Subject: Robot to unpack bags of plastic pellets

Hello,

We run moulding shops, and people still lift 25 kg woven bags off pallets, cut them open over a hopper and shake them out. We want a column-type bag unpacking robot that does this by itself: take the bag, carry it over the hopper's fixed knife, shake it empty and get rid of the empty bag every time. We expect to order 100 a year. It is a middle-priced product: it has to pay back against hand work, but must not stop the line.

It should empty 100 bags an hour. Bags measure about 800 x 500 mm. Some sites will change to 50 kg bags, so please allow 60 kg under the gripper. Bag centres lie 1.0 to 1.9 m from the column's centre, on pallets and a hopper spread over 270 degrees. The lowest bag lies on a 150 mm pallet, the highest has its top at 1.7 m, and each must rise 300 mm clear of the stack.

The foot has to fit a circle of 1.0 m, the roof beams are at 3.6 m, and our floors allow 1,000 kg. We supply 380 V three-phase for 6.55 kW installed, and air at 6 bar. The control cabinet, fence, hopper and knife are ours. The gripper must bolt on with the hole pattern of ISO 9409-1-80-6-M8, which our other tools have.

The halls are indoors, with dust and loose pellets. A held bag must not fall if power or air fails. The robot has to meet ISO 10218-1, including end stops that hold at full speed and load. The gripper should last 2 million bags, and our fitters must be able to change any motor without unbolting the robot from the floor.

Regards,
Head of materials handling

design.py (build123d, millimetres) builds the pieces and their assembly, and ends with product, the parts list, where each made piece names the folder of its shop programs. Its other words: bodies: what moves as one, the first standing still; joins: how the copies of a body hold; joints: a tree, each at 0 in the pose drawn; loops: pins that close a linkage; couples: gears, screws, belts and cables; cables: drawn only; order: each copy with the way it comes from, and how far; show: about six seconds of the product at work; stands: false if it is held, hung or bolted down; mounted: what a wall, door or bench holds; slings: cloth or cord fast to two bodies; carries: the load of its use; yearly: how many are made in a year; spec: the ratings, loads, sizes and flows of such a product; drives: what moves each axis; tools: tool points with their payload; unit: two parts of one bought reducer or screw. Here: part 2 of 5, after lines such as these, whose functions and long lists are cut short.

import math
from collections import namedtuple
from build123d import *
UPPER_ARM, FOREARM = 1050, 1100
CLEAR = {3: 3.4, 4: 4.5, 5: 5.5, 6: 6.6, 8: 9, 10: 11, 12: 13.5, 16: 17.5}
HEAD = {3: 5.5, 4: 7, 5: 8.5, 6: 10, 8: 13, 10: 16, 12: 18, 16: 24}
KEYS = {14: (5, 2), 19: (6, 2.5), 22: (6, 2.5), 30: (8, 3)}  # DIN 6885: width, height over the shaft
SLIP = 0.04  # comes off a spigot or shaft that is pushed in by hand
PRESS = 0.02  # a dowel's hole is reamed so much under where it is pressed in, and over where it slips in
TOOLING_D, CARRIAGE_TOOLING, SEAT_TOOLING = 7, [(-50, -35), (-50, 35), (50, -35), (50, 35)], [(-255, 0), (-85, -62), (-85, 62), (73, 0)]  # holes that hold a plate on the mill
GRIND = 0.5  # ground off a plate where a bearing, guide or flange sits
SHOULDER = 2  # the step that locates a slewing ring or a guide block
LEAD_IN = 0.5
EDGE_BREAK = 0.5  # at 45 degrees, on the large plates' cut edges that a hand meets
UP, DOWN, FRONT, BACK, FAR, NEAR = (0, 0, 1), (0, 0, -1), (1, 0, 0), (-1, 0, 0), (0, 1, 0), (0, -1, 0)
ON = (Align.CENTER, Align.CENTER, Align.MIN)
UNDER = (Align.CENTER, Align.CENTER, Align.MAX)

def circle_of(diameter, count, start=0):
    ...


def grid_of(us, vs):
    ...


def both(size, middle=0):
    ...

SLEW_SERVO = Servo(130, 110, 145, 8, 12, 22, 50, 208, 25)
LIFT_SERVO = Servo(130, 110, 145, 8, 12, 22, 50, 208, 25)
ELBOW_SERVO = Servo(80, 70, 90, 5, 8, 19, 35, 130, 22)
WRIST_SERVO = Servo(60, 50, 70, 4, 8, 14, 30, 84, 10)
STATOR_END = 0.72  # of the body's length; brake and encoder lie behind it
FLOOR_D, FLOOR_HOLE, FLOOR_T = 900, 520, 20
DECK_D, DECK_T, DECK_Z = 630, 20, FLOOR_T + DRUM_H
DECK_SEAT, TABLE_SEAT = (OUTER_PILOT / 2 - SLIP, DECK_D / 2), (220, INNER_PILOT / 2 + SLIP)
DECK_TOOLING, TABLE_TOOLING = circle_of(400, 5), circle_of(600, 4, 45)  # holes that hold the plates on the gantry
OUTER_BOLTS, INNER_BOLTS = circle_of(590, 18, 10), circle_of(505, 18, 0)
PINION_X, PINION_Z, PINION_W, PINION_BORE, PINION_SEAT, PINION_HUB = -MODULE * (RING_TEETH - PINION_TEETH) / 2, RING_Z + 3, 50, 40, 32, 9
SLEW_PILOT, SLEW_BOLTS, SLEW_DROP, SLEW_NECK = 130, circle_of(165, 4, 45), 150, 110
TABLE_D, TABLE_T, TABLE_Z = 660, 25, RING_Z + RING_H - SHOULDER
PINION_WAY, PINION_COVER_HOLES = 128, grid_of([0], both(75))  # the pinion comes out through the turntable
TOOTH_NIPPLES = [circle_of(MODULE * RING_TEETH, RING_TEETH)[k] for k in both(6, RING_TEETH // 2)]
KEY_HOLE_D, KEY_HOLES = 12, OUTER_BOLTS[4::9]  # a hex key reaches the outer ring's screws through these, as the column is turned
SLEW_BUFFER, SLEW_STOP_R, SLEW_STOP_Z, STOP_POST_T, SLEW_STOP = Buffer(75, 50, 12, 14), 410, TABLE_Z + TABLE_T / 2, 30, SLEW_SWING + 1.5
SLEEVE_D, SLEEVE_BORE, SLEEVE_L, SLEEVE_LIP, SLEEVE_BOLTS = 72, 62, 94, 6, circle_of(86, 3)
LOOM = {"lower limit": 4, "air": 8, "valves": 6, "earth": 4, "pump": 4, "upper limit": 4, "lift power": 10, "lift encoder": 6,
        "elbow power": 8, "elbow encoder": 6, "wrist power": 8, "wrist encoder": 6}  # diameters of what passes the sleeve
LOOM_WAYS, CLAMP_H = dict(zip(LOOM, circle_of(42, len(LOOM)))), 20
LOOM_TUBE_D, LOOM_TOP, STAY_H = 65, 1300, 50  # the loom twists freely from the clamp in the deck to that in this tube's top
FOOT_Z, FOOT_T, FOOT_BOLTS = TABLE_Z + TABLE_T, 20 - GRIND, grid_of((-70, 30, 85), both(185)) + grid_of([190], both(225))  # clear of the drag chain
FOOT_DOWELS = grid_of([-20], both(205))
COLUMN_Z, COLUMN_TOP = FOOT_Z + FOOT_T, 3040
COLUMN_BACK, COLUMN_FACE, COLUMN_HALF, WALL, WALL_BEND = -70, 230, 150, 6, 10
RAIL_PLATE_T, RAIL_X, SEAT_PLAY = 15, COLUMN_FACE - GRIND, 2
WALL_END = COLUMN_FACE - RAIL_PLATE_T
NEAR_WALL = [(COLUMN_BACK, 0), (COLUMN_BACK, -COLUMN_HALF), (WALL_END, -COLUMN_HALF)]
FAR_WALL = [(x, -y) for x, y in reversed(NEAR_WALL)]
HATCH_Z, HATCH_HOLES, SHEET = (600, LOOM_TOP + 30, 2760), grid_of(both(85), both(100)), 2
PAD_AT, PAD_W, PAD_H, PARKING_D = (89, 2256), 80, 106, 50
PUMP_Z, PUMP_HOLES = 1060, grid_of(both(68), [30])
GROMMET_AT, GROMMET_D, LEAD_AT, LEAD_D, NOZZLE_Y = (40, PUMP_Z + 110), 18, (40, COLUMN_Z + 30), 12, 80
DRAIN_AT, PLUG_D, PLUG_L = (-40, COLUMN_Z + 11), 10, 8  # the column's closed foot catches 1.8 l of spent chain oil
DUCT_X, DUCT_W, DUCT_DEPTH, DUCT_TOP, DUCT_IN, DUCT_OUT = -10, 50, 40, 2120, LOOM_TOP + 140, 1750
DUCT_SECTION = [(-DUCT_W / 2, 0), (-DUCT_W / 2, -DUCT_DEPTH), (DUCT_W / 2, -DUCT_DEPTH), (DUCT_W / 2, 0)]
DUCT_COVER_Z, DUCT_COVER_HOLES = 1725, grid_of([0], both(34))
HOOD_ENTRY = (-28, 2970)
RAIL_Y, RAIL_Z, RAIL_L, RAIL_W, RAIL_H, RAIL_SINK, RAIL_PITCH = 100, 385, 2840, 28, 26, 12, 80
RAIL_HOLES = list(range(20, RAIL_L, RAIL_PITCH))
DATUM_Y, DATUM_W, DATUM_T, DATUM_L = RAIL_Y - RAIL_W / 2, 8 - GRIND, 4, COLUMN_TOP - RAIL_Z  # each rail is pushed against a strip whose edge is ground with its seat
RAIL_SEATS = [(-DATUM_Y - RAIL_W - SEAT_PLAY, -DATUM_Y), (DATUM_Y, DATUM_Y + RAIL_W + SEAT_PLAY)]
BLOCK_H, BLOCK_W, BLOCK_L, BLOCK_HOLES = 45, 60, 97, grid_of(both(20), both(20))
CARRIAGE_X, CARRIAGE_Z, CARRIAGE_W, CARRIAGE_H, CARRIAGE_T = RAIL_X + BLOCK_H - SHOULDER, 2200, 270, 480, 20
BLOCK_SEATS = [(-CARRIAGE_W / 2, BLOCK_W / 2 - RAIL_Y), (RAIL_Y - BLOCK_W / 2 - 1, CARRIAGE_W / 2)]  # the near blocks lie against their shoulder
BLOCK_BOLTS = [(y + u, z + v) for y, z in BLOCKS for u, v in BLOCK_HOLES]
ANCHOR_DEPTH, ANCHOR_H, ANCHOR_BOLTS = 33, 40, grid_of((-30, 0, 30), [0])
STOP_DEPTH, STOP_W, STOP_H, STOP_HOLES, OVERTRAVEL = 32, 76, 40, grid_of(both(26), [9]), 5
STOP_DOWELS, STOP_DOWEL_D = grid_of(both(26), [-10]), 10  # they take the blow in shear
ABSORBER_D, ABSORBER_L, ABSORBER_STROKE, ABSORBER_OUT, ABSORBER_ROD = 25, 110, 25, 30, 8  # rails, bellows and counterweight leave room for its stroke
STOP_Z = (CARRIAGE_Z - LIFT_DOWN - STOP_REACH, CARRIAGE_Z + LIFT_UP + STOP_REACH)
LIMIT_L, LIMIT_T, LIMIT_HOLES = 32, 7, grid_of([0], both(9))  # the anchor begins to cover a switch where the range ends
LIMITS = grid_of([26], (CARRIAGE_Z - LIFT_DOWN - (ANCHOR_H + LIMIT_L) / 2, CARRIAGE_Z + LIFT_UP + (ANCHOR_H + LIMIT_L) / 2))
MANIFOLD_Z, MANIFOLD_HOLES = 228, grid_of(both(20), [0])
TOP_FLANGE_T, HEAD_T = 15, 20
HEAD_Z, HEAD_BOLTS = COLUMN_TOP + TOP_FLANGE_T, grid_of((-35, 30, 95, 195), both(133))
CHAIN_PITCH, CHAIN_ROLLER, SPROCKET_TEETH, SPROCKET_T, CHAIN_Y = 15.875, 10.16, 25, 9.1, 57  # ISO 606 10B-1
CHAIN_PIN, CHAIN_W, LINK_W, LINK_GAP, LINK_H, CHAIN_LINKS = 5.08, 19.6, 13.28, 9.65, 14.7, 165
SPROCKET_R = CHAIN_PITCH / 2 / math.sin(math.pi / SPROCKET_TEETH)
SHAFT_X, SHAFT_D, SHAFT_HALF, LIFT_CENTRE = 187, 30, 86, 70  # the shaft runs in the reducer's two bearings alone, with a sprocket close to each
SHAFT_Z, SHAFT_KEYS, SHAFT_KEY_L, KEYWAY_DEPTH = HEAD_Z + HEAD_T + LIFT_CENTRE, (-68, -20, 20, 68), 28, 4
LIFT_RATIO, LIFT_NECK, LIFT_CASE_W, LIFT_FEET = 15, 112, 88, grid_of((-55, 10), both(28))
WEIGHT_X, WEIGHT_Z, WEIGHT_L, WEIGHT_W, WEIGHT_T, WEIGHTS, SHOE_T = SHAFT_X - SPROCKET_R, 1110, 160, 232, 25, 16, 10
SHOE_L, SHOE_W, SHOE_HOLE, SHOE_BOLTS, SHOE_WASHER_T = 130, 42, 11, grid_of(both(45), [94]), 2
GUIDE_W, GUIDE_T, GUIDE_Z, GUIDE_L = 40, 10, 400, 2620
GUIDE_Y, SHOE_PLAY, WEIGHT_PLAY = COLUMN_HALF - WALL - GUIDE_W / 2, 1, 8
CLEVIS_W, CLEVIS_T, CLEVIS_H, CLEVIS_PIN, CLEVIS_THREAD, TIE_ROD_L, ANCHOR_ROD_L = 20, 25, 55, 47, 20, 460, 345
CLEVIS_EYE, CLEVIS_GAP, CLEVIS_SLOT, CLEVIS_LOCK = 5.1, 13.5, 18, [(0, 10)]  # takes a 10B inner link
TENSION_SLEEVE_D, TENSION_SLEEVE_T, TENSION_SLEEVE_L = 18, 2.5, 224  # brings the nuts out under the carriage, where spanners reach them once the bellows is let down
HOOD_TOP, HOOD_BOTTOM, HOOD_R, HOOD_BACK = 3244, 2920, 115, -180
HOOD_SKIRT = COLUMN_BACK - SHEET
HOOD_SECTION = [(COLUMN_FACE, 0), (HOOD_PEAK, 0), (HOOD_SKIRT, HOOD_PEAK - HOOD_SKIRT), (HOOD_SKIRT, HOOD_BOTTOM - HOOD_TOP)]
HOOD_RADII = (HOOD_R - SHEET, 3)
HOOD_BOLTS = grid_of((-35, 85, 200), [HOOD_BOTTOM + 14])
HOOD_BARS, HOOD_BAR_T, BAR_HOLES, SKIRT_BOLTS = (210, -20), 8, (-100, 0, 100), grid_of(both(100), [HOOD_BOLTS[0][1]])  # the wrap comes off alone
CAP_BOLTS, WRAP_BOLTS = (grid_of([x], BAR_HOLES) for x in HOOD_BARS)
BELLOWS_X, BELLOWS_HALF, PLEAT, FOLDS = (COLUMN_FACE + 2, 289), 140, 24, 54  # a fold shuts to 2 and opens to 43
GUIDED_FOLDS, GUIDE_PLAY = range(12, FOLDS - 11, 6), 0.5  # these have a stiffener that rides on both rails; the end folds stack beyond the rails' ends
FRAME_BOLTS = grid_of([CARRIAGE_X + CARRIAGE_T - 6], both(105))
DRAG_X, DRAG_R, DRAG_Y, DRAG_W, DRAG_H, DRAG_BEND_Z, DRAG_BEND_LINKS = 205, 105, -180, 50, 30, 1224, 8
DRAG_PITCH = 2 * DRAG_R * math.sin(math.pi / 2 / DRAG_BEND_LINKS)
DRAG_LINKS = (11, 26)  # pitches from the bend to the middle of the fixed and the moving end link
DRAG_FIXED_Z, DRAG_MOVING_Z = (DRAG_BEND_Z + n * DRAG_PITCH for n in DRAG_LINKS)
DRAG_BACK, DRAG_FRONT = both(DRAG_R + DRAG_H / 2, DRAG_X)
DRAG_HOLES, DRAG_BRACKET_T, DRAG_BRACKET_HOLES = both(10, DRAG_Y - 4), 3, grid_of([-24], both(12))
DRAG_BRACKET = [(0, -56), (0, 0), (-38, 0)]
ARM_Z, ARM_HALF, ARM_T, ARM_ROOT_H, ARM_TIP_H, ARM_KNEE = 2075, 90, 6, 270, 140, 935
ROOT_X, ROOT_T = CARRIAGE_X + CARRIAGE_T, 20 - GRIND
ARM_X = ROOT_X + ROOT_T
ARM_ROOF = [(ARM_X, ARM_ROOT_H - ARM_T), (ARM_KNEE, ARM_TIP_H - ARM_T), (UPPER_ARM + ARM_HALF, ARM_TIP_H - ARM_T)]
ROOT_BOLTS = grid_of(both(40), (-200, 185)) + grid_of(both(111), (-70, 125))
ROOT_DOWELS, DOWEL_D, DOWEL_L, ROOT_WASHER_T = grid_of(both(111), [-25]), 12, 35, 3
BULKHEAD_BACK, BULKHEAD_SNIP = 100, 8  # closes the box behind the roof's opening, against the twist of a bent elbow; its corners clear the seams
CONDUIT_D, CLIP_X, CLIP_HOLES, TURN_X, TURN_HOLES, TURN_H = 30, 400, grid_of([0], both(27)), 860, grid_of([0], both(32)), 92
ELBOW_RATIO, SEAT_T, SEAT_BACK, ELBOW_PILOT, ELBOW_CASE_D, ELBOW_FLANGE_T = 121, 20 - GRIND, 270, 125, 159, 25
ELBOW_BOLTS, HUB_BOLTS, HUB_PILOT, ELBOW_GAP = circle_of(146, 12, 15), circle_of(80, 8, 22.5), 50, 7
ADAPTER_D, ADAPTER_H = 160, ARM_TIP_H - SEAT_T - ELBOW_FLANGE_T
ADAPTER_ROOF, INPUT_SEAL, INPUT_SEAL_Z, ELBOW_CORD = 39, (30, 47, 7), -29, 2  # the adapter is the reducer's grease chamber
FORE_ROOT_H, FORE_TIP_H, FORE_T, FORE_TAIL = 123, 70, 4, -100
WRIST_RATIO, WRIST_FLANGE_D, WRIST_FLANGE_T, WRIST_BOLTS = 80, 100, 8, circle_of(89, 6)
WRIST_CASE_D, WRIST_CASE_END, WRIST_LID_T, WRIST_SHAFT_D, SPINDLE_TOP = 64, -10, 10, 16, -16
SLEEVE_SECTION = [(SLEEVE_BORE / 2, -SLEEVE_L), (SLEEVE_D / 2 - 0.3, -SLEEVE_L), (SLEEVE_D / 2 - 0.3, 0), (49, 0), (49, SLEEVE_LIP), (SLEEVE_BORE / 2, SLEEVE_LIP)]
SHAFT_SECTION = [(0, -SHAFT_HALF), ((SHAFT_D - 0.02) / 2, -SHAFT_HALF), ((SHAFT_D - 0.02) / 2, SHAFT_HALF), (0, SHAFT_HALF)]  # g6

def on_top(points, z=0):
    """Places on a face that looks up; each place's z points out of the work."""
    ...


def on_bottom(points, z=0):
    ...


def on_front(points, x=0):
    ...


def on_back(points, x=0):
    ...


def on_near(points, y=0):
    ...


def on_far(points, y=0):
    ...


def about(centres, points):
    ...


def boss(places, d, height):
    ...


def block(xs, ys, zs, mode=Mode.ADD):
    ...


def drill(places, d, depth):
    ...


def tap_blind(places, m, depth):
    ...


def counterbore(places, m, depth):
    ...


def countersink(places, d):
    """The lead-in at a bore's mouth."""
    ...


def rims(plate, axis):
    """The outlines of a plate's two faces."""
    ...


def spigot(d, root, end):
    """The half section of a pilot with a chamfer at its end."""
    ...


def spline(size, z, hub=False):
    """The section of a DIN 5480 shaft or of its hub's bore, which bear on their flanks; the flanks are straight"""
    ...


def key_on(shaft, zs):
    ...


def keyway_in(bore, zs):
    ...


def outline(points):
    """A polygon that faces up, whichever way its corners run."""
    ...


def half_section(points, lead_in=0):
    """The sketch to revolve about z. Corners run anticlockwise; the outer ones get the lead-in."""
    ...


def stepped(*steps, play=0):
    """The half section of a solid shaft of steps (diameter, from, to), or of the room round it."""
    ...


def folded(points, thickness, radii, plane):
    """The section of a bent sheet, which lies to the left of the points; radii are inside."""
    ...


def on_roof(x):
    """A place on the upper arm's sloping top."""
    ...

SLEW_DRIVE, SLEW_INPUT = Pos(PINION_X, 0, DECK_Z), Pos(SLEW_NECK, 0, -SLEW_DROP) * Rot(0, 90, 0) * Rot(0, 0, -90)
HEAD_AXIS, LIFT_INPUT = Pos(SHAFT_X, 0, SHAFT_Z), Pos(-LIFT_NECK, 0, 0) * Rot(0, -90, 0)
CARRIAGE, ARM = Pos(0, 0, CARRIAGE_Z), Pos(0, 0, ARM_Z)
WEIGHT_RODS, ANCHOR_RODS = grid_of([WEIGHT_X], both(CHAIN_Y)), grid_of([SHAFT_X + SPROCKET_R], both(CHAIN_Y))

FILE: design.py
def make_turntable():
    face = [Vector(-x, STOP_POST_T / 2 + SLEW_BUFFER.height).rotate(Axis.Z, -SLEW_STOP) for x in both(SLEW_BUFFER.d / 2, SLEW_STOP_R)]
    tab = [(TABLE_D / 2 - 10, 45), *[(p.X, p.Y) for p in face]]  # it meets each buffer squarely
    with BuildPart() as table:
        with BuildSketch() as plan:
            Circle(TABLE_D / 2)
            outline(tab + [(x, -y) for x, y in reversed(tab)])
            fillet(plan.vertices().filter_by_position(Axis.X, TABLE_D / 2 + 1, FLOOR_D), 10)
            with Locations((66, 0)):
                RectangleRounded(240, 250, 60, mode=Mode.SUBTRACT)
        extrude(amount=TABLE_T)
        chamfer(rims(table, Axis.Z), EDGE_BREAK)
        drill([Pos(PINION_X, 0, TABLE_T)], PINION_WAY, TABLE_T)
        Cylinder(TABLE_SEAT[1], SHOULDER, align=ON, mode=Mode.SUBTRACT)
        drill(on_top(TABLE_TOOLING, TABLE_T), TOOLING_D, TABLE_T)
        drill(on_top(INNER_BOLTS, TABLE_T), CLEAR[12], TABLE_T)
        drill(on_top(KEY_HOLES, TABLE_T), KEY_HOLE_D, TABLE_T)
        drill(on_top(FOOT_BOLTS, TABLE_T), 16, TABLE_T)
        drill(on_top(FOOT_DOWELS, TABLE_T), DOWEL_D - PRESS, TABLE_T)
        drill(on_top(TOOTH_NIPPLES, TABLE_T), 8, TABLE_T)
        tap_blind(on_top(about([(PINION_X, 0)], PINION_COVER_HOLES), TABLE_T), 5, 12)
    return table.part


def make_pinion_cover():
    with BuildPart() as cover:
        with BuildSketch():
            SlotOverall(PINION_WAY + 40, PINION_WAY + 3, rotation=90)
        extrude(amount=SHEET)
        drill(on_top(PINION_COVER_HOLES, SHEET), CLEAR[5], SHEET)
    return cover.part


def make_grease_nipple():
    with BuildPart() as nipple:
        with BuildSketch():
            RegularPolygon(4.5, 6, major_radius=False)
        extrude(amount=3)
        revolve(half_section([(0, -5.5), (4, -5.5), (4, 3), (2.4, 5), (2.4, 6.5), (3.25, 8), (2.2, 10.5), (0, 10.5)]), Axis.Z)
    return nipple.part


def make_cable_sleeve():
    with BuildPart() as sleeve:
        revolve(half_section(SLEEVE_SECTION, 2 * LEAD_IN), Axis.Z)
        drill(on_top(SLEEVE_BOLTS, SLEEVE_LIP), CLEAR[5], SLEEVE_LIP)
    return sleeve.part


def make_loom_clamp():
    with BuildPart() as clamp:
        with BuildSketch():
            Circle(SLEEVE_BORE / 2 + 1)  # squeezed into the sleeve, it shuts on the cables
        extrude(amount=-CLAMP_H)
        for name, d in LOOM.items():
            drill(on_top([LOOM_WAYS[name]]), d, CLAMP_H)
    return clamp.part


def make_loom_tube():
    """Welded tight into the foot flange: it keeps oil and counterweight off the loom."""
    with BuildPart() as tube:
        Cylinder(LOOM_TUBE_D / 2, LOOM_TOP - FOOT_Z, align=ON)
        Hole(SLEEVE_BORE / 2)
    return tube.part


def make_tube_stay():
    with BuildPart() as stay:
        block(both(WALL / 2), (WALL - COLUMN_HALF, -LOOM_TUBE_D / 2), both(STAY_H / 2))
        drill([Pos(0, 0, STAY_H - LOOM_TOP) * EARTHS[1]], 5, WALL)
    return stay.part


# Servo motors and reducers: a motor's flange lies on z = 0 and its shaft points down

def servo_bolts(servo):
    return circle_of(servo.circle, 4, 45)


def servo_plugs(servo):
    """Where the power and the encoder cable leave their keyed plugs."""
    return [(0, -0.5 * servo.flange - 0.24 * servo.flange, share * servo.body) for share in (0.55, 0.85)]


def rotor_steps(servo):
    """Shaft, magnet drum and encoder disc."""
    return [(servo.shaft, -servo.shaft_l, servo.body + 4), (servo.flange / 2, 0.15 * servo.body, 0.7 * servo.body), (servo.flange / 2.5, servo.body + 2, servo.body + 5)]


def servo_shell(servo):
    notch = servo.circle / 2 / math.sqrt(2) - HEAD[servo.screw] / 2 - 1
    with BuildPart() as case:
        with BuildSketch():
            RectangleRounded(servo.flange, servo.flange, servo.screw)
        extrude(amount=servo.body)
        with BuildSketch(Plane.XY.offset(servo.ear)):
            with Locations(*grid_of(both(notch + 20), both(notch + 20))):
                RectangleRounded(40, 40, HEAD[servo.screw] / 2)
        extrude(amount=servo.body, mode=Mode.SUBTRACT)
        for share in (0.18, STATOR_END):  # seams between the end shields and the stator
            with BuildSketch(Plane.XY.offset(share * servo.body)):
                Rectangle(servo.flange + 2, servo.flange + 2)
                Rectangle(servo.flange - 2, servo.flange - 2, mode=Mode.SUBTRACT)
            extrude(amount=1, mode=Mode.SUBTRACT)
        boss([Pos(0, 0, servo.body)], 0.7 * servo.flange, servo.cap)
        fillet(case.edges().group_by(Axis.Z)[-1], 4)
        boss(on_bottom([(0, 0)]), servo.pilot - SLIP, 3)
        boss(on_far([(0, z) for _, _, z in servo_plugs(servo)], servo_plugs(servo)[0][1]), 0.24 * servo.flange, 0.24 * servo.flange)
        drill(on_top(servo_bolts(servo), servo.ear), CLEAR[servo.screw], servo.ear)
        revolve(stepped(*rotor_steps(servo), play=0.08), Axis.Z, mode=Mode.SUBTRACT)
    return case.part


def servo_length(servo, z0, z1):
    with BuildPart() as length:
        add(servo_shell(servo))
        block(both(servo.flange), both(servo.flange), (z0, z1), Mode.INTERSECT)
    return length.part


def servo_case(servo):
    return servo_length(servo, -servo.shaft_l, STATOR_END * servo.body)


def servo_brake(servo):
    return servo_length(servo, STATOR_END * servo.body, servo.body)


def servo_encoder(servo, braked=False):
    return servo_length(servo, servo.body * (1 if braked else STATOR_END), servo.body + servo.cap)


def servo_rotor(servo):
    with BuildPart() as rotor:
        revolve(stepped(*rotor_steps(servo)), Axis.Z)
        chamfer(rotor.edges().group_by(Axis.Z)[0], LEAD_IN)
        key_on(servo.shaft, (2 - servo.shaft_l, -8))
    return rotor.part


def input_steps(servo, reach):
    """A reducer's input: the hub for the motor's shaft, its bearing, and the first gear."""
    end = -servo.shaft_l - 4
    return [(servo.shaft + 12, end, -6), (servo.shaft + 18, end, end + 10), (14, -reach, end)]


def reducer_input(servo, reach):
    with BuildPart() as hub:
        revolve(stepped(*input_steps(servo, reach)), Axis.Z)
        drill([Pos()], servo.shaft + 0.02, servo.shaft_l + 1)
        keyway_in(servo.shaft, (-servo.shaft_l, 0))
    return hub.part


def motor_seat(servo, reach):
    """What a reducer's case leaves free for the motor's pilot and screws, and for its own input."""
    with BuildPart() as room:
        revolve(stepped(*input_steps(servo, reach), play=0.08), Axis.Z)
        boss(on_bottom([(0, 0)]), servo.pilot, 6)
        boss(on_bottom(servo_bolts(servo)), servo.screw, 2.25 * servo.screw)
    return room.part


SLEW_CARRIER = [(60, -40, 10), (100, -80, -40), (40, -SLEW_DROP - 20, -80)]
SLEW_SHAFT_END, SLEW_REACH = PINION_Z + PINION_SEAT - 1 - DECK_Z, SLEW_NECK - 21


def make_slew_reducer_case():
    with BuildPart() as case:
        with BuildSketch():
            RectangleRounded(142, 142, 10)
        extrude(amount=-20)
        revolve(spigot(SLEW_PILOT - SLIP, 0, 12), Axis.Z)
        revolve(stepped((138, -100, -20)), Axis.Z)
        with BuildSketch(Plane.YZ.offset(-65)):
            with Locations((0, -SLEW_DROP)):
                RectangleRounded(130, 130, 8)
        extrude(amount=65 + SLEW_NECK)
        revolve(stepped(*SLEW_CARRIER, (50, 0, 20), play=0.08), Axis.Z, mode=Mode.SUBTRACT)
        add(SLEW_INPUT * motor_seat(SLEW_SERVO, SLEW_REACH), mode=Mode.SUBTRACT)
        drill(on_top(SLEW_BOLTS), 10, 20)
    return case.part


def make_slew_reducer_output():
    with BuildPart() as output:
        extrude(spline(PINION_BORE, 0), SLEW_SHAFT_END)
        revolve(stepped(*SLEW_CARRIER, (50, 0, PINION_Z - PINION_HUB - DECK_Z)), Axis.Z)
        drill([Pos(0, 0, SLEW_SHAFT_END)], 12, 28)
    return output.part


LIFT_HUB, LIFT_REACH = [(45, *both(CHAIN_Y - SPROCKET_T / 2)), (100, 7.3, 27)], LIFT_NECK - 23  # hollow shaft and crown wheel


def make_lift_reducer_case():
    with BuildPart() as case:
        with BuildSketch(Plane.XZ):
            with Locations((-13, 0)):
                RectangleRounded(154, 2 * LIFT_CENTRE, 14)
        extrude(amount=LIFT_CASE_W / 2, both=True)
        with BuildSketch(Plane.YZ.offset(-LIFT_NECK)):
            RectangleRounded(130, 130, 8)
        extrude(amount=24)
        revolve(Rot(-90, 0, 0) * stepped(*LIFT_HUB, play=0.08), Axis.Y, mode=Mode.SUBTRACT)
        add(LIFT_INPUT * motor_seat(LIFT_SERVO, LIFT_REACH), mode=Mode.SUBTRACT)
        drill(on_bottom(LIFT_FEET, -LIFT_CENTRE), 10, 18)
    return case.part


def make_lift_reducer_output():
    with BuildPart() as hub:
        revolve(stepped(*LIFT_HUB), Axis.Z)
        Hole(SHAFT_D / 2)
        keyway_in(SHAFT_D, both(LIFT_CASE_W))
    return hub.part


ELBOW_FACE = -SEAT_T - ELBOW_GAP
ELBOW_CARRIER, ELBOW_DRAIN = [(105, ELBOW_FACE, 38), (115, -8, 30)], on_bottom([(0, 0)], ELBOW_FACE - 5)


def make_elbow_reducer_case():
    with BuildPart() as case:
        boss([Pos()], ELBOW_CASE_D, ELBOW_FLANGE_T)
        for end in (-18, 38):
            revolve(spigot(ELBOW_PILOT - SLIP, 0, end), Axis.Z)
        revolve(stepped(*ELBOW_CARRIER, play=0.08), Axis.Z, mode=Mode.SUBTRACT)
        drill(on_top(ELBOW_BOLTS, ELBOW_FLANGE_T), CLEAR[6], ELBOW_FLANGE_T)
    return case.part


def make_elbow_reducer_output():
    with BuildPart() as output:
        revolve(stepped(*ELBOW_CARRIER), Axis.Z)
        revolve(spigot(HUB_PILOT - SLIP, 0, ELBOW_FACE - 5), Axis.Z)
        drill([Pos(0, 0, 38)], 18, 35)
        drill(ELBOW_DRAIN, PLUG_D, PLUG_L + 3)
        drill(ELBOW_DRAIN, 8, 40)
        drill(on_bottom(HUB_BOLTS, ELBOW_FACE), 10, 21)
    return output.part


INPUT_LOCK = on_back([(0, -16)], -ELBOW_SERVO.shaft / 2 - 6)


def make_elbow_reducer_input():
    """It has no bearing of its own: a set screw holds it on the motor's shaft, and the adapter's seal runs on its ground hub."""
    with BuildPart() as gear:
        revolve(spigot(INPUT_SEAL[0], -6, -44), Axis.Z)
        revolve(spigot(14, -6, -114), Axis.Z)
        drill([Pos()], ELBOW_SERVO.shaft + 0.02, ELBOW_SERVO.shaft_l + 1)
        keyway_in(ELBOW_SERVO.shaft, (-ELBOW_SERVO.shaft_l, 0))
        drill(INPUT_LOCK, 5, 7)
    return gear.part


WRIST_CARRIER = [(24, WRIST_CASE_END, 10), (46, 10, 40)]
WRIST_LID_Z = FORE_TIP_H + WRIST_FLANGE_T + WRIST_LID_T
WRIST_REACH = WRIST_LID_Z - 16


def make_wrist_reducer_case():
    with BuildPart() as case:
        revolve(stepped((WRIST_CASE_D - SLIP, WRIST_CASE_END, WRIST_LID_Z), (WRIST_FLANGE_D, WRIST_LID_Z - WRIST_LID_T, WRIST_LID_Z)), Axis.Z)
        revolve(stepped(*WRIST_CARRIER, play=0.08), Axis.Z, mode=Mode.SUBTRACT)
        add(Pos(0, 0, WRIST_LID_Z) * motor_seat(WRIST_SERVO, WRIST_REACH), mode=Mode.SUBTRACT)
        drill(on_top(WRIST_BOLTS, WRIST_LID_Z), CLEAR[5], WRIST_LID_T)
    return case.part


def make_wrist_reducer_output():
    with BuildPart() as output:
        extrude(spline(WRIST_SHAFT_D, 0), SPINDLE_TOP - 30)
        revolve(stepped(*WRIST_CARRIER), Axis.Z)
        drill([Pos(0, 0, WRIST_CARRIER[1][2])], 14.6, 25)  # the sun gear's place
    return output.part


# Column

def make_foot_flange():
    with BuildPart() as flange:
        with BuildSketch():
            with Locations((COLUMN_BACK - 35, 0)):
                RectangleRounded(500, 490, 20, align=(Align.MIN, Align.CENTER))
            Circle(TABLE_D / 2, mode=Mode.INTERSECT)
            Circle(LOOM_TUBE_D / 2 + 0.1, mode=Mode.SUBTRACT)
            with Locations(*INNER_BOLTS):
                Circle(11, mode=Mode.SUBTRACT)  # the ring's screws stay within reach
        extrude(amount=FOOT_T)
        chamfer(flange.edges().group_by(Axis.Z)[-1], EDGE_BREAK)
        drill(on_top(FOOT_BOLTS, FOOT_T), CLEAR[16], FOOT_T)
        drill(on_top(FOOT_DOWELS, FOOT_T), DOWEL_D + PRESS, FOOT_T)
        tap_blind(on_top(FRAME_BOLTS, FOOT_T), 5, 10)
    return flange.part


def above_foot(points):
    return [(u, z - COLUMN_Z) for u, z in points]


def column_half(section):
    """One side and half the back; two angles, because a deep channel strikes the brake's ram"""
    with BuildPart() as half:
        extrude(folded(section, WALL, [WALL_BEND], Plane.XY), COLUMN_TOP - COLUMN_Z)
        with BuildSketch(Plane.YZ.offset(COLUMN_BACK)):
            with Locations(*above_foot(grid_of([0], HATCH_Z))):
                RectangleRounded(140, 200, 15)
        extrude(amount=WALL, mode=Mode.SUBTRACT)
        drill(on_back(above_foot(about(grid_of([0], HATCH_Z), HATCH_HOLES) + about([(0, PUMP_Z)], PUMP_HOLES) + SKIRT_BOLTS), COLUMN_BACK), 6, WALL)
        drill(on_near(above_foot(HOOD_BOLTS), -COLUMN_HALF) + on_far(above_foot(HOOD_BOLTS), COLUMN_HALF), 6, WALL)
        drill(on_near(above_foot([PAD_AT]), -COLUMN_HALF) + on_far(above_foot([PAD_AT]), COLUMN_HALF), PARKING_D, WALL)
    return half.part


def make_column_near_half():
    with BuildPart() as half:
        add(column_half(NEAR_WALL))
        with BuildSketch(Plane.XZ.offset(COLUMN_HALF)):
            with Locations((DUCT_X, DUCT_IN - COLUMN_Z + 20)):
                RectangleRounded(DUCT_W - 2 * SHEET - 2, 130, 10)
        extrude(amount=-WALL, mode=Mode.SUBTRACT)
        drill(on_near(above_foot([HOOD_ENTRY]), -COLUMN_HALF), 25, WALL)
        drill(on_back(above_foot([DRAIN_AT]), COLUMN_BACK), PLUG_D, WALL)
        drill(on_near(above_foot(about([(DRAG_BACK, DRAG_FIXED_Z)], DRAG_BRACKET_HOLES)), -COLUMN_HALF), 6, WALL)
    return half.part


def make_column_far_half():
    with BuildPart() as half:
        add(column_half(FAR_WALL))
        drill(on_back(above_foot([GROMMET_AT]), COLUMN_BACK), GROMMET_D, WALL)  # the pump's lead and oil lines
    return half.part


def make_parking_pad():
    with BuildPart() as pad:
        with BuildSketch():
            RectangleRounded(PAD_W, PAD_H, 3)
            Circle(PARKING_D / 2, mode=Mode.SUBTRACT)
        extrude(amount=WALL)
    return pad.part


def make_parking_plug():
    with BuildPart() as plug:
        revolve(stepped((PARKING_D + 0.6, -10, 0), (PARKING_D + 5, 0, 2)), Axis.Z)
        drill([Pos(0, 0, 2)], PARKING_D - 4, 10)
    return plug.part


def rail_plate_seats():
    """Across and along the plate: the seats of the rails and of the stops."""
    return [(ys, (RAIL_Z - COLUMN_Z - SEAT_PLAY, HOOD_TOP - COLUMN_Z)) for ys in RAIL_SEATS] + [(both(STOP_W / 2 + SEAT_PLAY), both(STOP_H / 2 + SEAT_PLAY, z - COLUMN_Z)) for z in STOP_Z]


def on_stops(points):
    """Points of the lower stop, and of the upper one, which is turned over."""
    return [(y, at + side * z) for at, side in zip(STOP_Z, (1, -1)) for y, z in points]


def make_datum_strip():
    with BuildPart() as strip:
        block((0, DATUM_T), (-DATUM_W, 0), both(DATUM_L / 2))
    return strip.part


def make_rail_plate():
    with BuildPart() as plate:
        with BuildSketch(Plane.YZ):
            Rectangle(2 * COLUMN_HALF, RAIL_Z + RAIL_L - COLUMN_Z, align=(Align.CENTER, Align.MIN))
            with Locations((0, HEAD_Z - COLUMN_Z)):
                RectangleRounded(2 * (RAIL_Y - RAIL_W / 2 - 1), 300, 8, align=(Align.CENTER, Align.MIN), mode=Mode.SUBTRACT)  # room for the sprockets
        extrude(amount=-RAIL_PLATE_T)
        chamfer(plate.edges().group_by(Axis.X)[-1].sort_by(SortBy.LENGTH)[-2:], EDGE_BREAK)  # the column's front corners
        for ys, zs in rail_plate_seats():
            block((-GRIND, 0), ys, zs, Mode.SUBTRACT)
        drill(on_front(above_foot(grid_of(both(RAIL_Y), [RAIL_Z + z for z in RAIL_HOLES]) + on_stops(STOP_HOLES))), 8, RAIL_PLATE_T)
        drill(on_front(above_foot(on_stops(STOP_DOWELS))), STOP_DOWEL_D - PRESS, RAIL_PLATE_T)
        tap_blind(on_front(above_foot(about(LIMITS, LIMIT_HOLES))), 3, 8)
        drill(on_front(above_foot([LEAD_AT])), LEAD_D, RAIL_PLATE_T)
    return plate.part


def make_top_flange():
    with BuildPart() as flange:
        with BuildSketch() as plan:
            outline([(COLUMN_BACK, -COLUMN_HALF), (WALL_END, -COLUMN_HALF), (WALL_END, COLUMN_HALF), (COLUMN_BACK, COLUMN_HALF)])
            fillet(plan.vertices().group_by(Axis.X)[0], WALL_BEND + WALL)
            with Locations((COLUMN_BACK + 25, 0)):
                RectangleRounded(400, WEIGHT_W + 8, 10, align=(Align.MIN, Align.CENTER), mode=Mode.SUBTRACT)
        extrude(amount=TOP_FLANGE_T)
        drill(on_top(HEAD_BOLTS, TOP_FLANGE_T), 10, TOP_FLANGE_T)
    return flange.part


def make_guide_bar():
    with BuildPart() as bar:
        Box(GUIDE_T, GUIDE_W, GUIDE_L, align=ON)
    return bar.part


def make_cable_duct():
    with BuildPart() as duct:
        extrude(folded(DUCT_SECTION, SHEET, [SHEET, SHEET], Plane.XY), DUCT_TOP - COLUMN_Z)
        block((0, DUCT_W), (-30, 0), both(25, DUCT_OUT - COLUMN_Z - 8), Mode.SUBTRACT)  # way out to the drag chain
        block(both(12), (-DUCT_DEPTH, -30), both(24, DUCT_COVER_Z - COLUMN_Z), Mode.SUBTRACT)  # draw-in window
        drill(on_near(above_foot(about([(0, DUCT_COVER_Z)], DUCT_COVER_HOLES)), -DUCT_DEPTH), 5.4, SHEET)  # for self-clinching nuts
    return duct.part


def make_duct_cover():
    with BuildPart() as cover:
        with BuildSketch(Plane.XZ):
            RectangleRounded(DUCT_W + 14, 86, 3)
        extrude(amount=SHEET)
        drill(on_far(DUCT_COVER_HOLES), CLEAR[4], SHEET)
    return cover.part


def make_hatch_cover():
    with BuildPart() as cover:
        with BuildSketch(Plane.YZ):
            RectangleRounded(200, 240, 10)
        extrude(amount=-SHEET)
        drill(on_front(HATCH_HOLES), CLEAR[6], SHEET)
    return cover.part


def make_oil_pump():
    with BuildPart() as pump:
        block((-3, 0), both(78), (10, 50))
        with BuildSketch(Plane.XY.offset(-100)):
            with Locations((-46, 0)):
                RectangleRounded(84, 104, 12)
        extrude(amount=100)  # tank
        block((-92, 0), both(56), (0, 55))  # motor and timer
        boss([Pos(-60, -25, 55)], 30, 12)  # filler cap
        boss([Pos(-45, 40, 55)], 10, 12)  # outlet
        drill(on_back(PUMP_HOLES, -3), CLEAR[6], 3)
    return pump.part


def rubber_grommet(d, panel):
    with BuildPart() as grommet:
        revolve(stepped((d + 1, -panel - 2, -panel), (d, -panel, 0), (d + 3, 0, 2)), Axis.Z)
        Hole(d / 2 - 3)
    return grommet.part


def make_oil_nozzle():
    with BuildPart() as nozzle:
        revolve(stepped((6, -9, 0), (10, 0, 22)), Axis.Z)
        boss(on_near([(0, 17)]), 4, NOZZLE_Y - CHAIN_Y - CHAIN_W / 2 - 4)  # ends 4 short of the chain's pins
    return nozzle.part


def rail_section(play):
    w, waist, h = RAIL_W / 2 + play, 10.25 + play, RAIL_H + play
    side = [(0, w), (11.7, w), (15, waist), (17.7, waist), (20.8, w), (h - 1.3, w), (h, w - 1.3)]
    with BuildSketch() as section:
        outline(side + [(x, -y) for x, y in reversed(side)])
    return section.sketch


def make_rail():
    with BuildPart() as rail:
        extrude(rail_section(0), RAIL_L)
        drill(on_front(grid_of([0], RAIL_HOLES), RAIL_H), CLEAR[8], RAIL_H)
        drill(on_front(grid_of([0], RAIL_HOLES), RAIL_H), 14, RAIL_SINK)
    return rail.part


def make_rail_block():
    with BuildPart() as runner:
        block((6, BLOCK_H), both(BLOCK_W / 2), both(35))
        block((6, BLOCK_H - 2), both(BLOCK_W / 2 - 1), both(BLOCK_L / 2))  # end caps and seals
        extrude(rail_section(0.1), BLOCK_L, both=True, mode=Mode.SUBTRACT)
        drill(on_front(BLOCK_HOLES, BLOCK_H), 8, 12)
    return runner.part


def make_lift_stop():
    with BuildPart() as stop:
        block((0, STOP_DEPTH), both(STOP_W / 2), both(STOP_H / 2))
        counterbore(on_front(STOP_HOLES, STOP_DEPTH), 8, STOP_DEPTH)
        drill(on_front(STOP_DOWELS, STOP_DEPTH), STOP_DOWEL_D + PRESS, STOP_DEPTH)
        drill([Pos(STOP_DEPTH / 2, 0, STOP_H / 2)], ABSORBER_D, STOP_H)
    return stop.part


ABSORBER_PISTON = [(ABSORBER_ROD, -25, ABSORBER_STROKE), (17, -35, -25)]


def make_shock_absorber():
    with BuildPart() as body:
        revolve(spigot(ABSORBER_D, 0, -ABSORBER_L), Axis.Z)
        for y in both(ABSORBER_D / 2):
            block(both(ABSORBER_D), both(1, y), (-12, 0), Mode.SUBTRACT)  # spanner flats
        revolve(stepped(*ABSORBER_PISTON, (17, -35 - ABSORBER_STROKE, -25), play=0.02), Axis.Z, mode=Mode.SUBTRACT)
    return body.part


def make_absorber_rod():
    with BuildPart() as rod:
        revolve(stepped(*ABSORBER_PISTON), Axis.Z)
    return rod.part


def stop_buffer(size):
    with BuildPart() as buffer:
        revolve(stepped((size.d, 0, size.height), (size.thread, -size.stud, 0)), Axis.Z)
        fillet(buffer.edges().group_by(Axis.Z)[-1], 3)
    return buffer.part


def make_limit_switch():
    with BuildPart() as switch:
        block((0, LIMIT_T), both(8), both(LIMIT_L / 2))
        drill(on_front(LIMIT_HOLES, LIMIT_T), CLEAR[3], LIMIT_T)
        drill(on_front(LIMIT_HOLES, LIMIT_T), 6, 3)
    return switch.part


# Head and counterweight

def make_head_plate():
    with BuildPart() as plate:
        with BuildSketch() as plan:
            outline([(COLUMN_BACK, 1 - COLUMN_HALF), (WALL_END - 1, 1 - COLUMN_HALF), (WALL_END - 1, COLUMN_HALF - 1), (COLUMN_BACK, COLUMN_HALF - 1)])
            fillet(plan.vertices(), 10)
            with Locations(*WEIGHT_RODS, (HOOD_ENTRY[0] + 10, -97), (HOOD_ENTRY[0] + 10, 97)):
                RectangleRounded(36, 32, 10, mode=Mode.SUBTRACT)  # chains, cables and oil line
        extrude(amount=HEAD_T)
        drill(on_top(HEAD_BOLTS + head_feet(), HEAD_T), CLEAR[10], HEAD_T)
        tap_blind(on_top(grid_of([WEIGHT_X], both(NOZZLE_Y)), HEAD_T), 6, 11)
    return plate.part


def head_feet():
    return about([(SHAFT_X, 0)], LIFT_FEET)


def make_head_shaft():
    with BuildPart() as shaft:
        revolve(half_section(SHAFT_SECTION, LEAD_IN), Axis.Z)
        with BuildSketch(Plane.YZ.offset(SHAFT_D / 2 - KEYWAY_DEPTH)):  # DIN 6885 keyways
            with Locations(*grid_of([0], SHAFT_KEYS)):
                SlotOverall(SHAFT_KEY_L, KEYS[SHAFT_D][0], rotation=90)
        extrude(amount=5, mode=Mode.SUBTRACT)
    return shaft.part

def make_shaft_key():
    with BuildPart() as key:
        with BuildSketch(Plane.YZ):
            SlotOverall(SHAFT_KEY_L - 0.1, KEYS[SHAFT_D][0] - 0.01, rotation=90)
        extrude(amount=7)
    return key.part


def make_sprocket():
    with BuildPart() as sprocket:
        with BuildSketch(Plane.XY.offset(-SPROCKET_T / 2)):
            Circle(SPROCKET_R + 3.6)
            with PolarLocations(SPROCKET_R, SPROCKET_TEETH):
                Circle(0.51 * CHAIN_ROLLER, mode=Mode.SUBTRACT)
                Polygon((-2, -4.7), (5, -7.7), (5, 7.7), (-2, 4.7), align=None, mode=Mode.SUBTRACT)
        extrude(amount=SPROCKET_T)
        boss([Pos()], 80, 30 - SPROCKET_T / 2)
        Hole(SHAFT_D / 2)
        keyway_in(SHAFT_D, both(30))
        drill(on_front([(0, 15)], 40), 8, 25)
    return sprocket.part


def bearing_steps(size):
    """A taper bearing's cone with its rollers."""
    bore, outside, width = size
    return [(bore + 0.32 * (outside - bore), 0, width), (bore + 0.7 * (outside - bore), 0.25 * width, 0.75 * width)]


def bearing_inner(size):
    with BuildPart() as ring:
        revolve(stepped(*bearing_steps(size)), Axis.Z)
        Hole(size[0] / 2)
        chamfer(ring.edges().filter_by(GeomType.CIRCLE).group_by(SortBy.RADIUS)[0], 1)
    return ring.part


def bearing_outer(size):
    with BuildPart() as ring:
        Cylinder(size[1] / 2, size[2], align=ON)
        chamfer(ring.edges().filter_by(GeomType.CIRCLE), 0.8)
        revolve(stepped(*bearing_steps(size), play=0.05), Axis.Z, mode=Mode.SUBTRACT)
    return ring.part


def make_weight_plate():
    with BuildPart() as plate:
        with BuildSketch():
            RectangleRounded(WEIGHT_L, WEIGHT_W, 8)
            with Locations(*grid_of([0], both(GUIDE_Y))):
                Rectangle(GUIDE_T + 2 * WEIGHT_PLAY, GUIDE_W + 2 * WEIGHT_PLAY, mode=Mode.SUBTRACT)
        extrude(amount=WEIGHT_T)
        drill(on_top(grid_of([0], both(CHAIN_Y)), WEIGHT_T), CLEAR[12], WEIGHT_T)
    return plate.part


def make_weight_end_plate():
    with BuildPart() as plate:
        add(make_weight_plate())
        tap_blind(on_top([(x, v) for x, y in SHOE_BOLTS for v in both(y)], WEIGHT_T), 6, 12)
    return plate.part


def make_weight_shoe():
    with BuildPart() as shoe:
        with BuildSketch():
            with Locations((0, (WEIGHT_W - SHOE_W) / 2)):
                RectangleRounded(SHOE_L, SHOE_W, 8)
            with Locations((0, GUIDE_Y)):
                Rectangle(GUIDE_T + 2 * SHOE_PLAY, GUIDE_W + 2 * SHOE_PLAY, mode=Mode.SUBTRACT)
        extrude(amount=SHOE_T)
        drill(on_top(SHOE_BOLTS, SHOE_T), SHOE_HOLE, SHOE_T)
    return shoe.part


def make_chain_clevis():
    with BuildPart() as clevis:
        Box(CLEVIS_W, CLEVIS_T, CLEVIS_H, align=ON)
        block(both(CLEVIS_W), both(CLEVIS_GAP / 2), (CLEVIS_H - CLEVIS_SLOT, CLEVIS_H), Mode.SUBTRACT)
        drill(on_near([(0, CLEVIS_PIN)], -CLEVIS_T / 2), CLEVIS_EYE, CLEVIS_T)
        drill(on_near(CLEVIS_LOCK, -CLEVIS_T / 2), 5, CLEVIS_T / 2)
        tap_blind(on_bottom([(0, 0)]), 12, CLEVIS_THREAD + 3)
    return clevis.part


def make_chain_end():
    """The inner link in which a lift chain ends."""
    pins = grid_of([0], (0, CHAIN_PITCH))
    with BuildPart() as link:
        with BuildSketch(Plane.XZ):
            SlotCenterPoint((0, CHAIN_PITCH / 2), pins[1], LINK_H)
        extrude(amount=LINK_W / 2, both=True)
        block(both(LINK_H), both(LINK_GAP / 2), both(2 * CHAIN_PITCH), Mode.SUBTRACT)
        boss(on_near(pins, LINK_GAP / 2), CHAIN_ROLLER, LINK_GAP)
        drill(on_near(pins, -LINK_W / 2), CLEVIS_EYE, LINK_W)
    return link.part


# Hood, bellows and drag chain

def under_hood(points):
    return [(x, z - HOOD_TOP) for x, z in points]


def hood_vents(wrap):
    """The vents' outer mouths."""
    return wrap.faces().group_by(lambda face: len(face.inner_wires()))[-1].sort_by(Axis.Z)[0].inner_wires()


def hood_wrap_blank():
    """The wrap with its edges still square."""
    with BuildPart() as wrap:
        extrude(folded(HOOD_SECTION, SHEET, HOOD_RADII, Plane.XZ), COLUMN_HALF - 0.5, both=True)
        drill(on_top(CAP_BOLTS + WRAP_BOLTS), CLEAR[5] + 1, SHEET)
        drill(on_back(under_hood(SKIRT_BOLTS), HOOD_SKIRT), CLEAR[6] + 1, SHEET)
        with BuildSketch(Plane((HOOD_SKIRT, 0, HOOD_SECTION[2][1]), FAR, (1, 0, 1))):  # vents under the motor
            with Locations(*grid_of((-90, 0, 90), (35, 55, 75))):
                SlotOverall(70, 7)
        extrude(amount=SHEET, mode=Mode.SUBTRACT)
    return wrap.part


def make_hood_wrap():
    with BuildPart() as wrap:
        add(hood_wrap_blank())
        chamfer(rims(wrap, Axis.Y) + wrap.edges().group_by(Axis.Z)[0].sort_by(Axis.X)[:1], EDGE_BREAK)  # both sides and the skirt
        chamfer([edge for vent in hood_vents(wrap) for edge in vent.edges()], EDGE_BREAK)
    return wrap.part


def make_hood_far_side():
    with BuildPart() as side:
        with BuildSketch(Plane.XZ) as face:
            outline(HOOD_SECTION + [(COLUMN_FACE, HOOD_BOTTOM - HOOD_TOP)])
            fillet(face.vertices().sort_by(Axis.X)[0], HOOD_R)
        extrude(amount=SHEET)
        chamfer(rims(side, Axis.Y), EDGE_BREAK)
        drill(on_far(under_hood(HOOD_BOLTS)), CLEAR[6], SHEET)
    return side.part


def make_hood_near_side():
    with BuildPart() as side:
        add(make_hood_far_side())
        drill(on_far(under_hood([HOOD_ENTRY])), 26, SHEET)
    return side.part


def make_hood_bar():
    with BuildPart() as bar:
        Box(25, 2 * COLUMN_HALF, HOOD_BAR_T, align=UNDER)
        drill(on_top(grid_of([0], BAR_HOLES)), 5, HOOD_BAR_T)
    return bar.part


def make_hood_front():
    """Shuts the gap beside the bellows, over the rail plate."""
    with BuildPart() as strip:
        block((-SHEET, 0), both(25), (RAIL_Z + RAIL_L + 1 - HOOD_TOP, -SHEET - 1))
    return strip.part


def make_hood_gland():
    with BuildPart() as gland:
        with BuildSketch():
            RegularPolygon(15, 6, major_radius=False)
        extrude(amount=5)
        revolve(stepped((25, -10, 0)), Axis.Z)
        Hole(11)
    return gland.part


def make_top_frame():
    with BuildPart() as cap:
        with BuildSketch():
            with Locations((BELLOWS_X[1], 0)):
                RectangleRounded(90, 2 * BELLOWS_HALF, 3, align=(Align.MAX, Align.CENTER))
        extrude(amount=SHEET)
        drill(on_top(CAP_BOLTS, SHEET), CLEAR[5], SHEET)
    return cap.part


def make_end_frame():
    with BuildPart() as frame:
        with BuildSketch():
            with Locations((BELLOWS_X[0], 0)):
                RectangleRounded(ROOT_X - BELLOWS_X[0], 2 * BELLOWS_HALF, 3, align=(Align.MIN, Align.CENTER))
                Rectangle(2 * (BELLOWS_X[1] - BELLOWS_X[0] - PLEAT - 1), 2 * (BELLOWS_HALF - PLEAT - 1), mode=Mode.SUBTRACT)
        extrude(amount=SHEET)
        chamfer(rims(frame, Axis.Z), EDGE_BREAK)
        drill(on_top(FRAME_BOLTS, SHEET), CLEAR[5], SHEET)
    return frame.part


def bellows_stiffener():
    """A PVC frame in an inner fold, with a claw round the head of each rail."""
    front, half = BELLOWS_X[1] - PLEAT, BELLOWS_HALF - PLEAT
    with BuildPart() as frame:
        block((COLUMN_FACE + DATUM_T + 2, front + 3), both(half + 3), both(0.5))
        block((RAIL_X, front - 1.2), both(RAIL_Y - RAIL_W / 2 - 6), both(1), Mode.SUBTRACT)
        for y in both(RAIL_Y):
            extrude(Pos(RAIL_X, y) * rail_section(GUIDE_PLAY), 1, both=True, mode=Mode.SUBTRACT)
    return frame.part


def bellows(length, folds):
    stiffener = bellows_stiffener()
    with BuildPart() as cover:
        for k in range(2 * folds + 1):
            x, y = (size - PLEAT * (1 - k % 2) for size in (BELLOWS_X[1], BELLOWS_HALF))
            side = [(x, y), (BELLOWS_X[0], y), (BELLOWS_X[0], y - 1), (x - 1, y - 1)]
            with BuildSketch(Plane.XY.offset(length * k / 2 / folds)):
                outline(side + [(u, -v) for u, v in reversed(side)])
        loft(ruled=True)
        add([Pos(0, 0, length * k / folds) * stiffener for k in GUIDED_FOLDS])
    return cover.part


def drag_link(outer, pivot=12):
    """Two cheeks and two cross bars; an outer link's hollow pivots reach into its neighbours' cheeks."""
    cheek = 1.5
    half = DRAG_W / 2 - (0 if outer else cheek + 0.3)
    pivots = grid_of(both(DRAG_PITCH / 2), [0])
    with BuildPart() as link:
        with BuildSketch(*[Plane.XY.offset(z) for z in both(half - cheek / 2)]):
            SlotCenterToCenter(DRAG_PITCH, DRAG_H)
        extrude(amount=cheek / 2, both=True)
        with Locations(*grid_of([0], both((DRAG_H - cheek) / 2))):
            Box(18, cheek, 2 * half)
        if outer:
            boss(on_top(pivots, half - 4) + on_bottom(pivots, 4 - half), pivot, 5)
        drill(on_top(pivots, DRAG_W), 9 if outer else 11, 2 * DRAG_W)
    return link.part


FIXED_END_INSERTS = on_back([(y - DRAG_Y, DRAG_FIXED_Z - DRAG_BEND_Z) for y in DRAG_HOLES], DRAG_BACK - DRAG_X)
MOVING_END_INSERTS = on_front([(y - DRAG_Y, 0) for y in DRAG_HOLES], DRAG_H / 2)


def make_drag_chain():
    turn = [Vector(-DRAG_R, 0).rotate(Axis.Z, 180 * (k + 0.5) / DRAG_BEND_LINKS) for k in range(DRAG_BEND_LINKS)]
    pins = [Vector(-DRAG_R, (k + 0.5) * DRAG_PITCH) for k in range(DRAG_LINKS[0], -1, -1)] + turn + [Vector(DRAG_R, (k + 0.5) * DRAG_PITCH) for k in range(DRAG_LINKS[1])]
    links = [Location((p + q) / 2, (0, 0, math.degrees(math.atan2(q.Y - p.Y, q.X - p.X)))) for p, q in zip(pins, pins[1:])]
    outer, inner = drag_link(True), drag_link(False)
    with BuildPart() as chain:
        add([Rot(90, 0, 0) * place * (outer if k % 2 else inner) for k, place in enumerate(links)])
        boss([place * Pos(0, 0, -6) for place in FIXED_END_INSERTS], 8, 6)
        drill(FIXED_END_INSERTS, 5, 6)
    return chain.part


def make_drag_chain_end():
    with BuildPart() as end:
        add(Rot(90, 0, 90) * drag_link(True, 11))
        boss([place * Pos(0, 0, -6) for place in MOVING_END_INSERTS], 8, 6)
        drill(MOVING_END_INSERTS, 5, 6)
    return end.part


def make_drag_bracket():
    with BuildPart() as bracket:
        extrude(folded(DRAG_BRACKET, DRAG_BRACKET_T, [DRAG_BRACKET_T], Plane.XY), 24, both=True)
        drill(on_far(DRAG_BRACKET_HOLES), CLEAR[6], DRAG_BRACKET_T)
        drill(on_front([(y + COLUMN_HALF, 0) for y in DRAG_HOLES]), CLEAR[5], DRAG_BRACKET_T)
    return bracket.part


# Carriage and upper arm

def make_carriage_plate():
    with BuildPart() as plate:
        block((-CARRIAGE_T, 0), both(CARRIAGE_W / 2), both(CARRIAGE_H / 2))
        fillet(plate.edges().filter_by(Axis.X), 4)
        chamfer(rims(plate, Axis.X).group_by(Axis.X)[-1], EDGE_BREAK)
        for ys in BLOCK_SEATS:
            block((-CARRIAGE_T, SHOULDER - CARRIAGE_T), ys, both(CARRIAGE_H), Mode.SUBTRACT)
        chamfer(plate.edges().filter_by(Axis.Z).group_by(Axis.X)[1].group_by(lambda edge: abs(edge.center().Y))[-1], EDGE_BREAK)  # the seats' outer edges
        counterbore(on_front(BLOCK_BOLTS), 8, CARRIAGE_T)
        counterbore(on_front(ANCHOR_BOLTS), 10, CARRIAGE_T)
        drill(on_front(ROOT_BOLTS), 16, CARRIAGE_T)
        drill(on_front(ROOT_DOWELS), DOWEL_D - PRESS, CARRIAGE_T)
        drill(on_front(grid_of([0], both(90))), 110, CARRIAGE_T)  # lightening holes
        drill(on_front(CARRIAGE_TOOLING), TOOLING_D, CARRIAGE_T)
        tap_blind(on_front(about([(0, MANIFOLD_Z)], MANIFOLD_HOLES)), 5, 11)
        edge = about([(-ROOT_X, 0)], FRAME_BOLTS)
        tap_blind(on_top(edge, CARRIAGE_H / 2) + on_bottom(edge, -CARRIAGE_H / 2), 5, 10)
    return plate.part


def make_chain_anchor():
    with BuildPart() as anchor:
        block((-ANCHOR_DEPTH, 0), both(CHAIN_Y + 18), both(ANCHOR_H / 2))
        drill(on_top(about([(-CARRIAGE_X, 0)], ANCHOR_RODS), ANCHOR_H / 2), CLEAR[12], ANCHOR_H)
        tap_blind(on_front(ANCHOR_BOLTS), 10, 19)
    return anchor.part


def make_tension_sleeve():
    with BuildPart() as sleeve:
        Cylinder(TENSION_SLEEVE_D / 2, TENSION_SLEEVE_L, align=ON)
        Hole(TENSION_SLEEVE_D / 2 - TENSION_SLEEVE_T)
    return sleeve.part


def make_grease_manifold():
    with BuildPart() as manifold:
        block((0, 16), both(60), both(9))
        boss(on_top(grid_of([8], (-50, -35, 35, 50)), 9), 9, 12)  # metering outlets
        boss(on_front([(0, 0)], 16), 7, 10)  # nipple
        drill(on_front(MANIFOLD_HOLES, 16), CLEAR[5], 16)
    return manifold.part


def make_root_flange():
    side = [(95, -238), (132, -120), (132, 160), (80, 212)]
    with BuildPart() as flange:
        with BuildSketch(Plane.YZ) as face:
            outline(side + [(-y, z) for y, z in reversed(side)])
            fillet(face.vertices(), 8)
            with Locations((0, 10)):
                RectangleRounded(130, 210, 25, mode=Mode.SUBTRACT)
        extrude(amount=ROOT_T)
        chamfer(rims(flange, Axis.X).group_by(Axis.X)[-1], EDGE_BREAK)
        drill(on_front(ROOT_BOLTS, ROOT_T), CLEAR[16], ROOT_T)
        drill(on_front(ROOT_DOWELS, ROOT_T), DOWEL_D + PRESS, ROOT_T)
    return flange.part


def make_upper_arm_web():
    with BuildPart() as web:
        with BuildSketch(Plane.XZ):
            outline([(ARM_X, 0), *ARM_ROOF[:2], (UPPER_ARM, ARM_TIP_H - ARM_T), (UPPER_ARM, 0)])
        extrude(amount=ARM_T / 2, both=True)
        chamfer(rims(web, Axis.Y).group_by(Axis.Z)[0], EDGE_BREAK)  # its other edges are welded
    return web.part


def upper_arm_roof_blank():
    """The roof with its edges still square."""
    with BuildPart() as roof:
        extrude(folded(ARM_ROOF, ARM_T, [WALL_BEND], Plane.XZ), ARM_HALF, both=True)
        with BuildSketch():
            with Locations((UPPER_ARM, 0)):
                Rectangle(2 * ARM_HALF, 4 * ARM_HALF, align=(Align.MIN, Align.CENTER))
                Circle(ARM_HALF, mode=Mode.SUBTRACT)
                Circle(ADAPTER_D / 2 + 1)
        extrude(amount=ARM_ROOT_H, mode=Mode.SUBTRACT)
        drill(roof_bolts() + [ARM.inverse() * EARTHS[2]], 5, ARM_T)
    return roof.part


def make_upper_arm_roof():
    with BuildPart() as roof:
        add(upper_arm_roof_blank())
        top = [edge for face in roof.faces() if face.normal_at().Z > 0.9 for edge in face.outer_wire().edges()]
        chamfer([edge for edge in top if (edge @ 0.5).X > UPPER_ARM or abs((edge @ 0.5).Y) > ARM_HALF - 1], EDGE_BREAK)  # both sides and the nose
    return roof.part


def roof_bolts():
    return [on_roof(CLIP_X) * p for p in on_top(CLIP_HOLES)] + [on_roof(TURN_X) * p for p in on_top(TURN_HOLES)]


def make_upper_arm_floor():
    with BuildPart() as floor:
        block((ARM_X, UPPER_ARM - SEAT_BACK), both(ARM_HALF - ARM_T), (0, ARM_T))
    return floor.part


def make_upper_arm_bulkhead():
    with BuildPart() as bulkhead:
        block(both(ARM_T / 2), both(ARM_HALF - ARM_T), (SEAT_T + GRIND, ARM_TIP_H - ARM_T))
        chamfer(bulkhead.edges().filter_by(Axis.X), BULKHEAD_SNIP)
    return bulkhead.part


def half_round(radius, thickness, height):
    with BuildPart() as nose:
        with BuildSketch():
            Circle(radius)
            Circle(radius - thickness, mode=Mode.SUBTRACT)
            Rectangle(2 * radius, 4 * radius, align=(Align.MAX, Align.CENTER), mode=Mode.SUBTRACT)
        extrude(amount=height)
    return nose.part


def make_upper_arm_nose():
    return half_round(ARM_HALF, ARM_T, ARM_TIP_H - ARM_T)


def make_elbow_seat():
    with BuildPart() as seat:
        with BuildSketch():
            Circle(ARM_HALF - ARM_T)
            Rectangle(SEAT_BACK, 2 * (ARM_HALF - ARM_T), align=(Align.MAX, Align.CENTER))
        extrude(amount=SEAT_T + GRIND)
        Hole(ELBOW_PILOT / 2)
        drill([Pos(0, 0, SEAT_T + GRIND)], ADAPTER_D, GRIND)  # ground through the roof's opening
        countersink([Pos(0, 0, SEAT_T)], ELBOW_PILOT)
        counterbore(on_bottom(ELBOW_BOLTS), 6, SEAT_T)
        drill(on_bottom(SEAT_TOOLING), TOOLING_D, SEAT_T + GRIND)
    return seat.part


def make_gusset():
    with BuildPart() as gusset:
        with BuildSketch(Plane.XZ):
            outline([(0, 0), (0, -108), (8, -108), (45, -8), (45, 0)])
        extrude(amount=5, both=True)
    return gusset.part


def make_side_rib():
    with BuildPart() as rib:
        with BuildSketch():
            outline([(0, 0), (50, 0), (50, 6), (6, 40), (0, 40)])
        extrude(amount=5, both=True)
    return rib.part


def make_drag_tab():
    with BuildPart() as tab:
        block((0, ARM_T), (DRAG_Y - DRAG_W / 2, -ARM_HALF), both(16))
        drill(on_back(grid_of(DRAG_HOLES, [0])), CLEAR[5], ARM_T)
    return tab.part
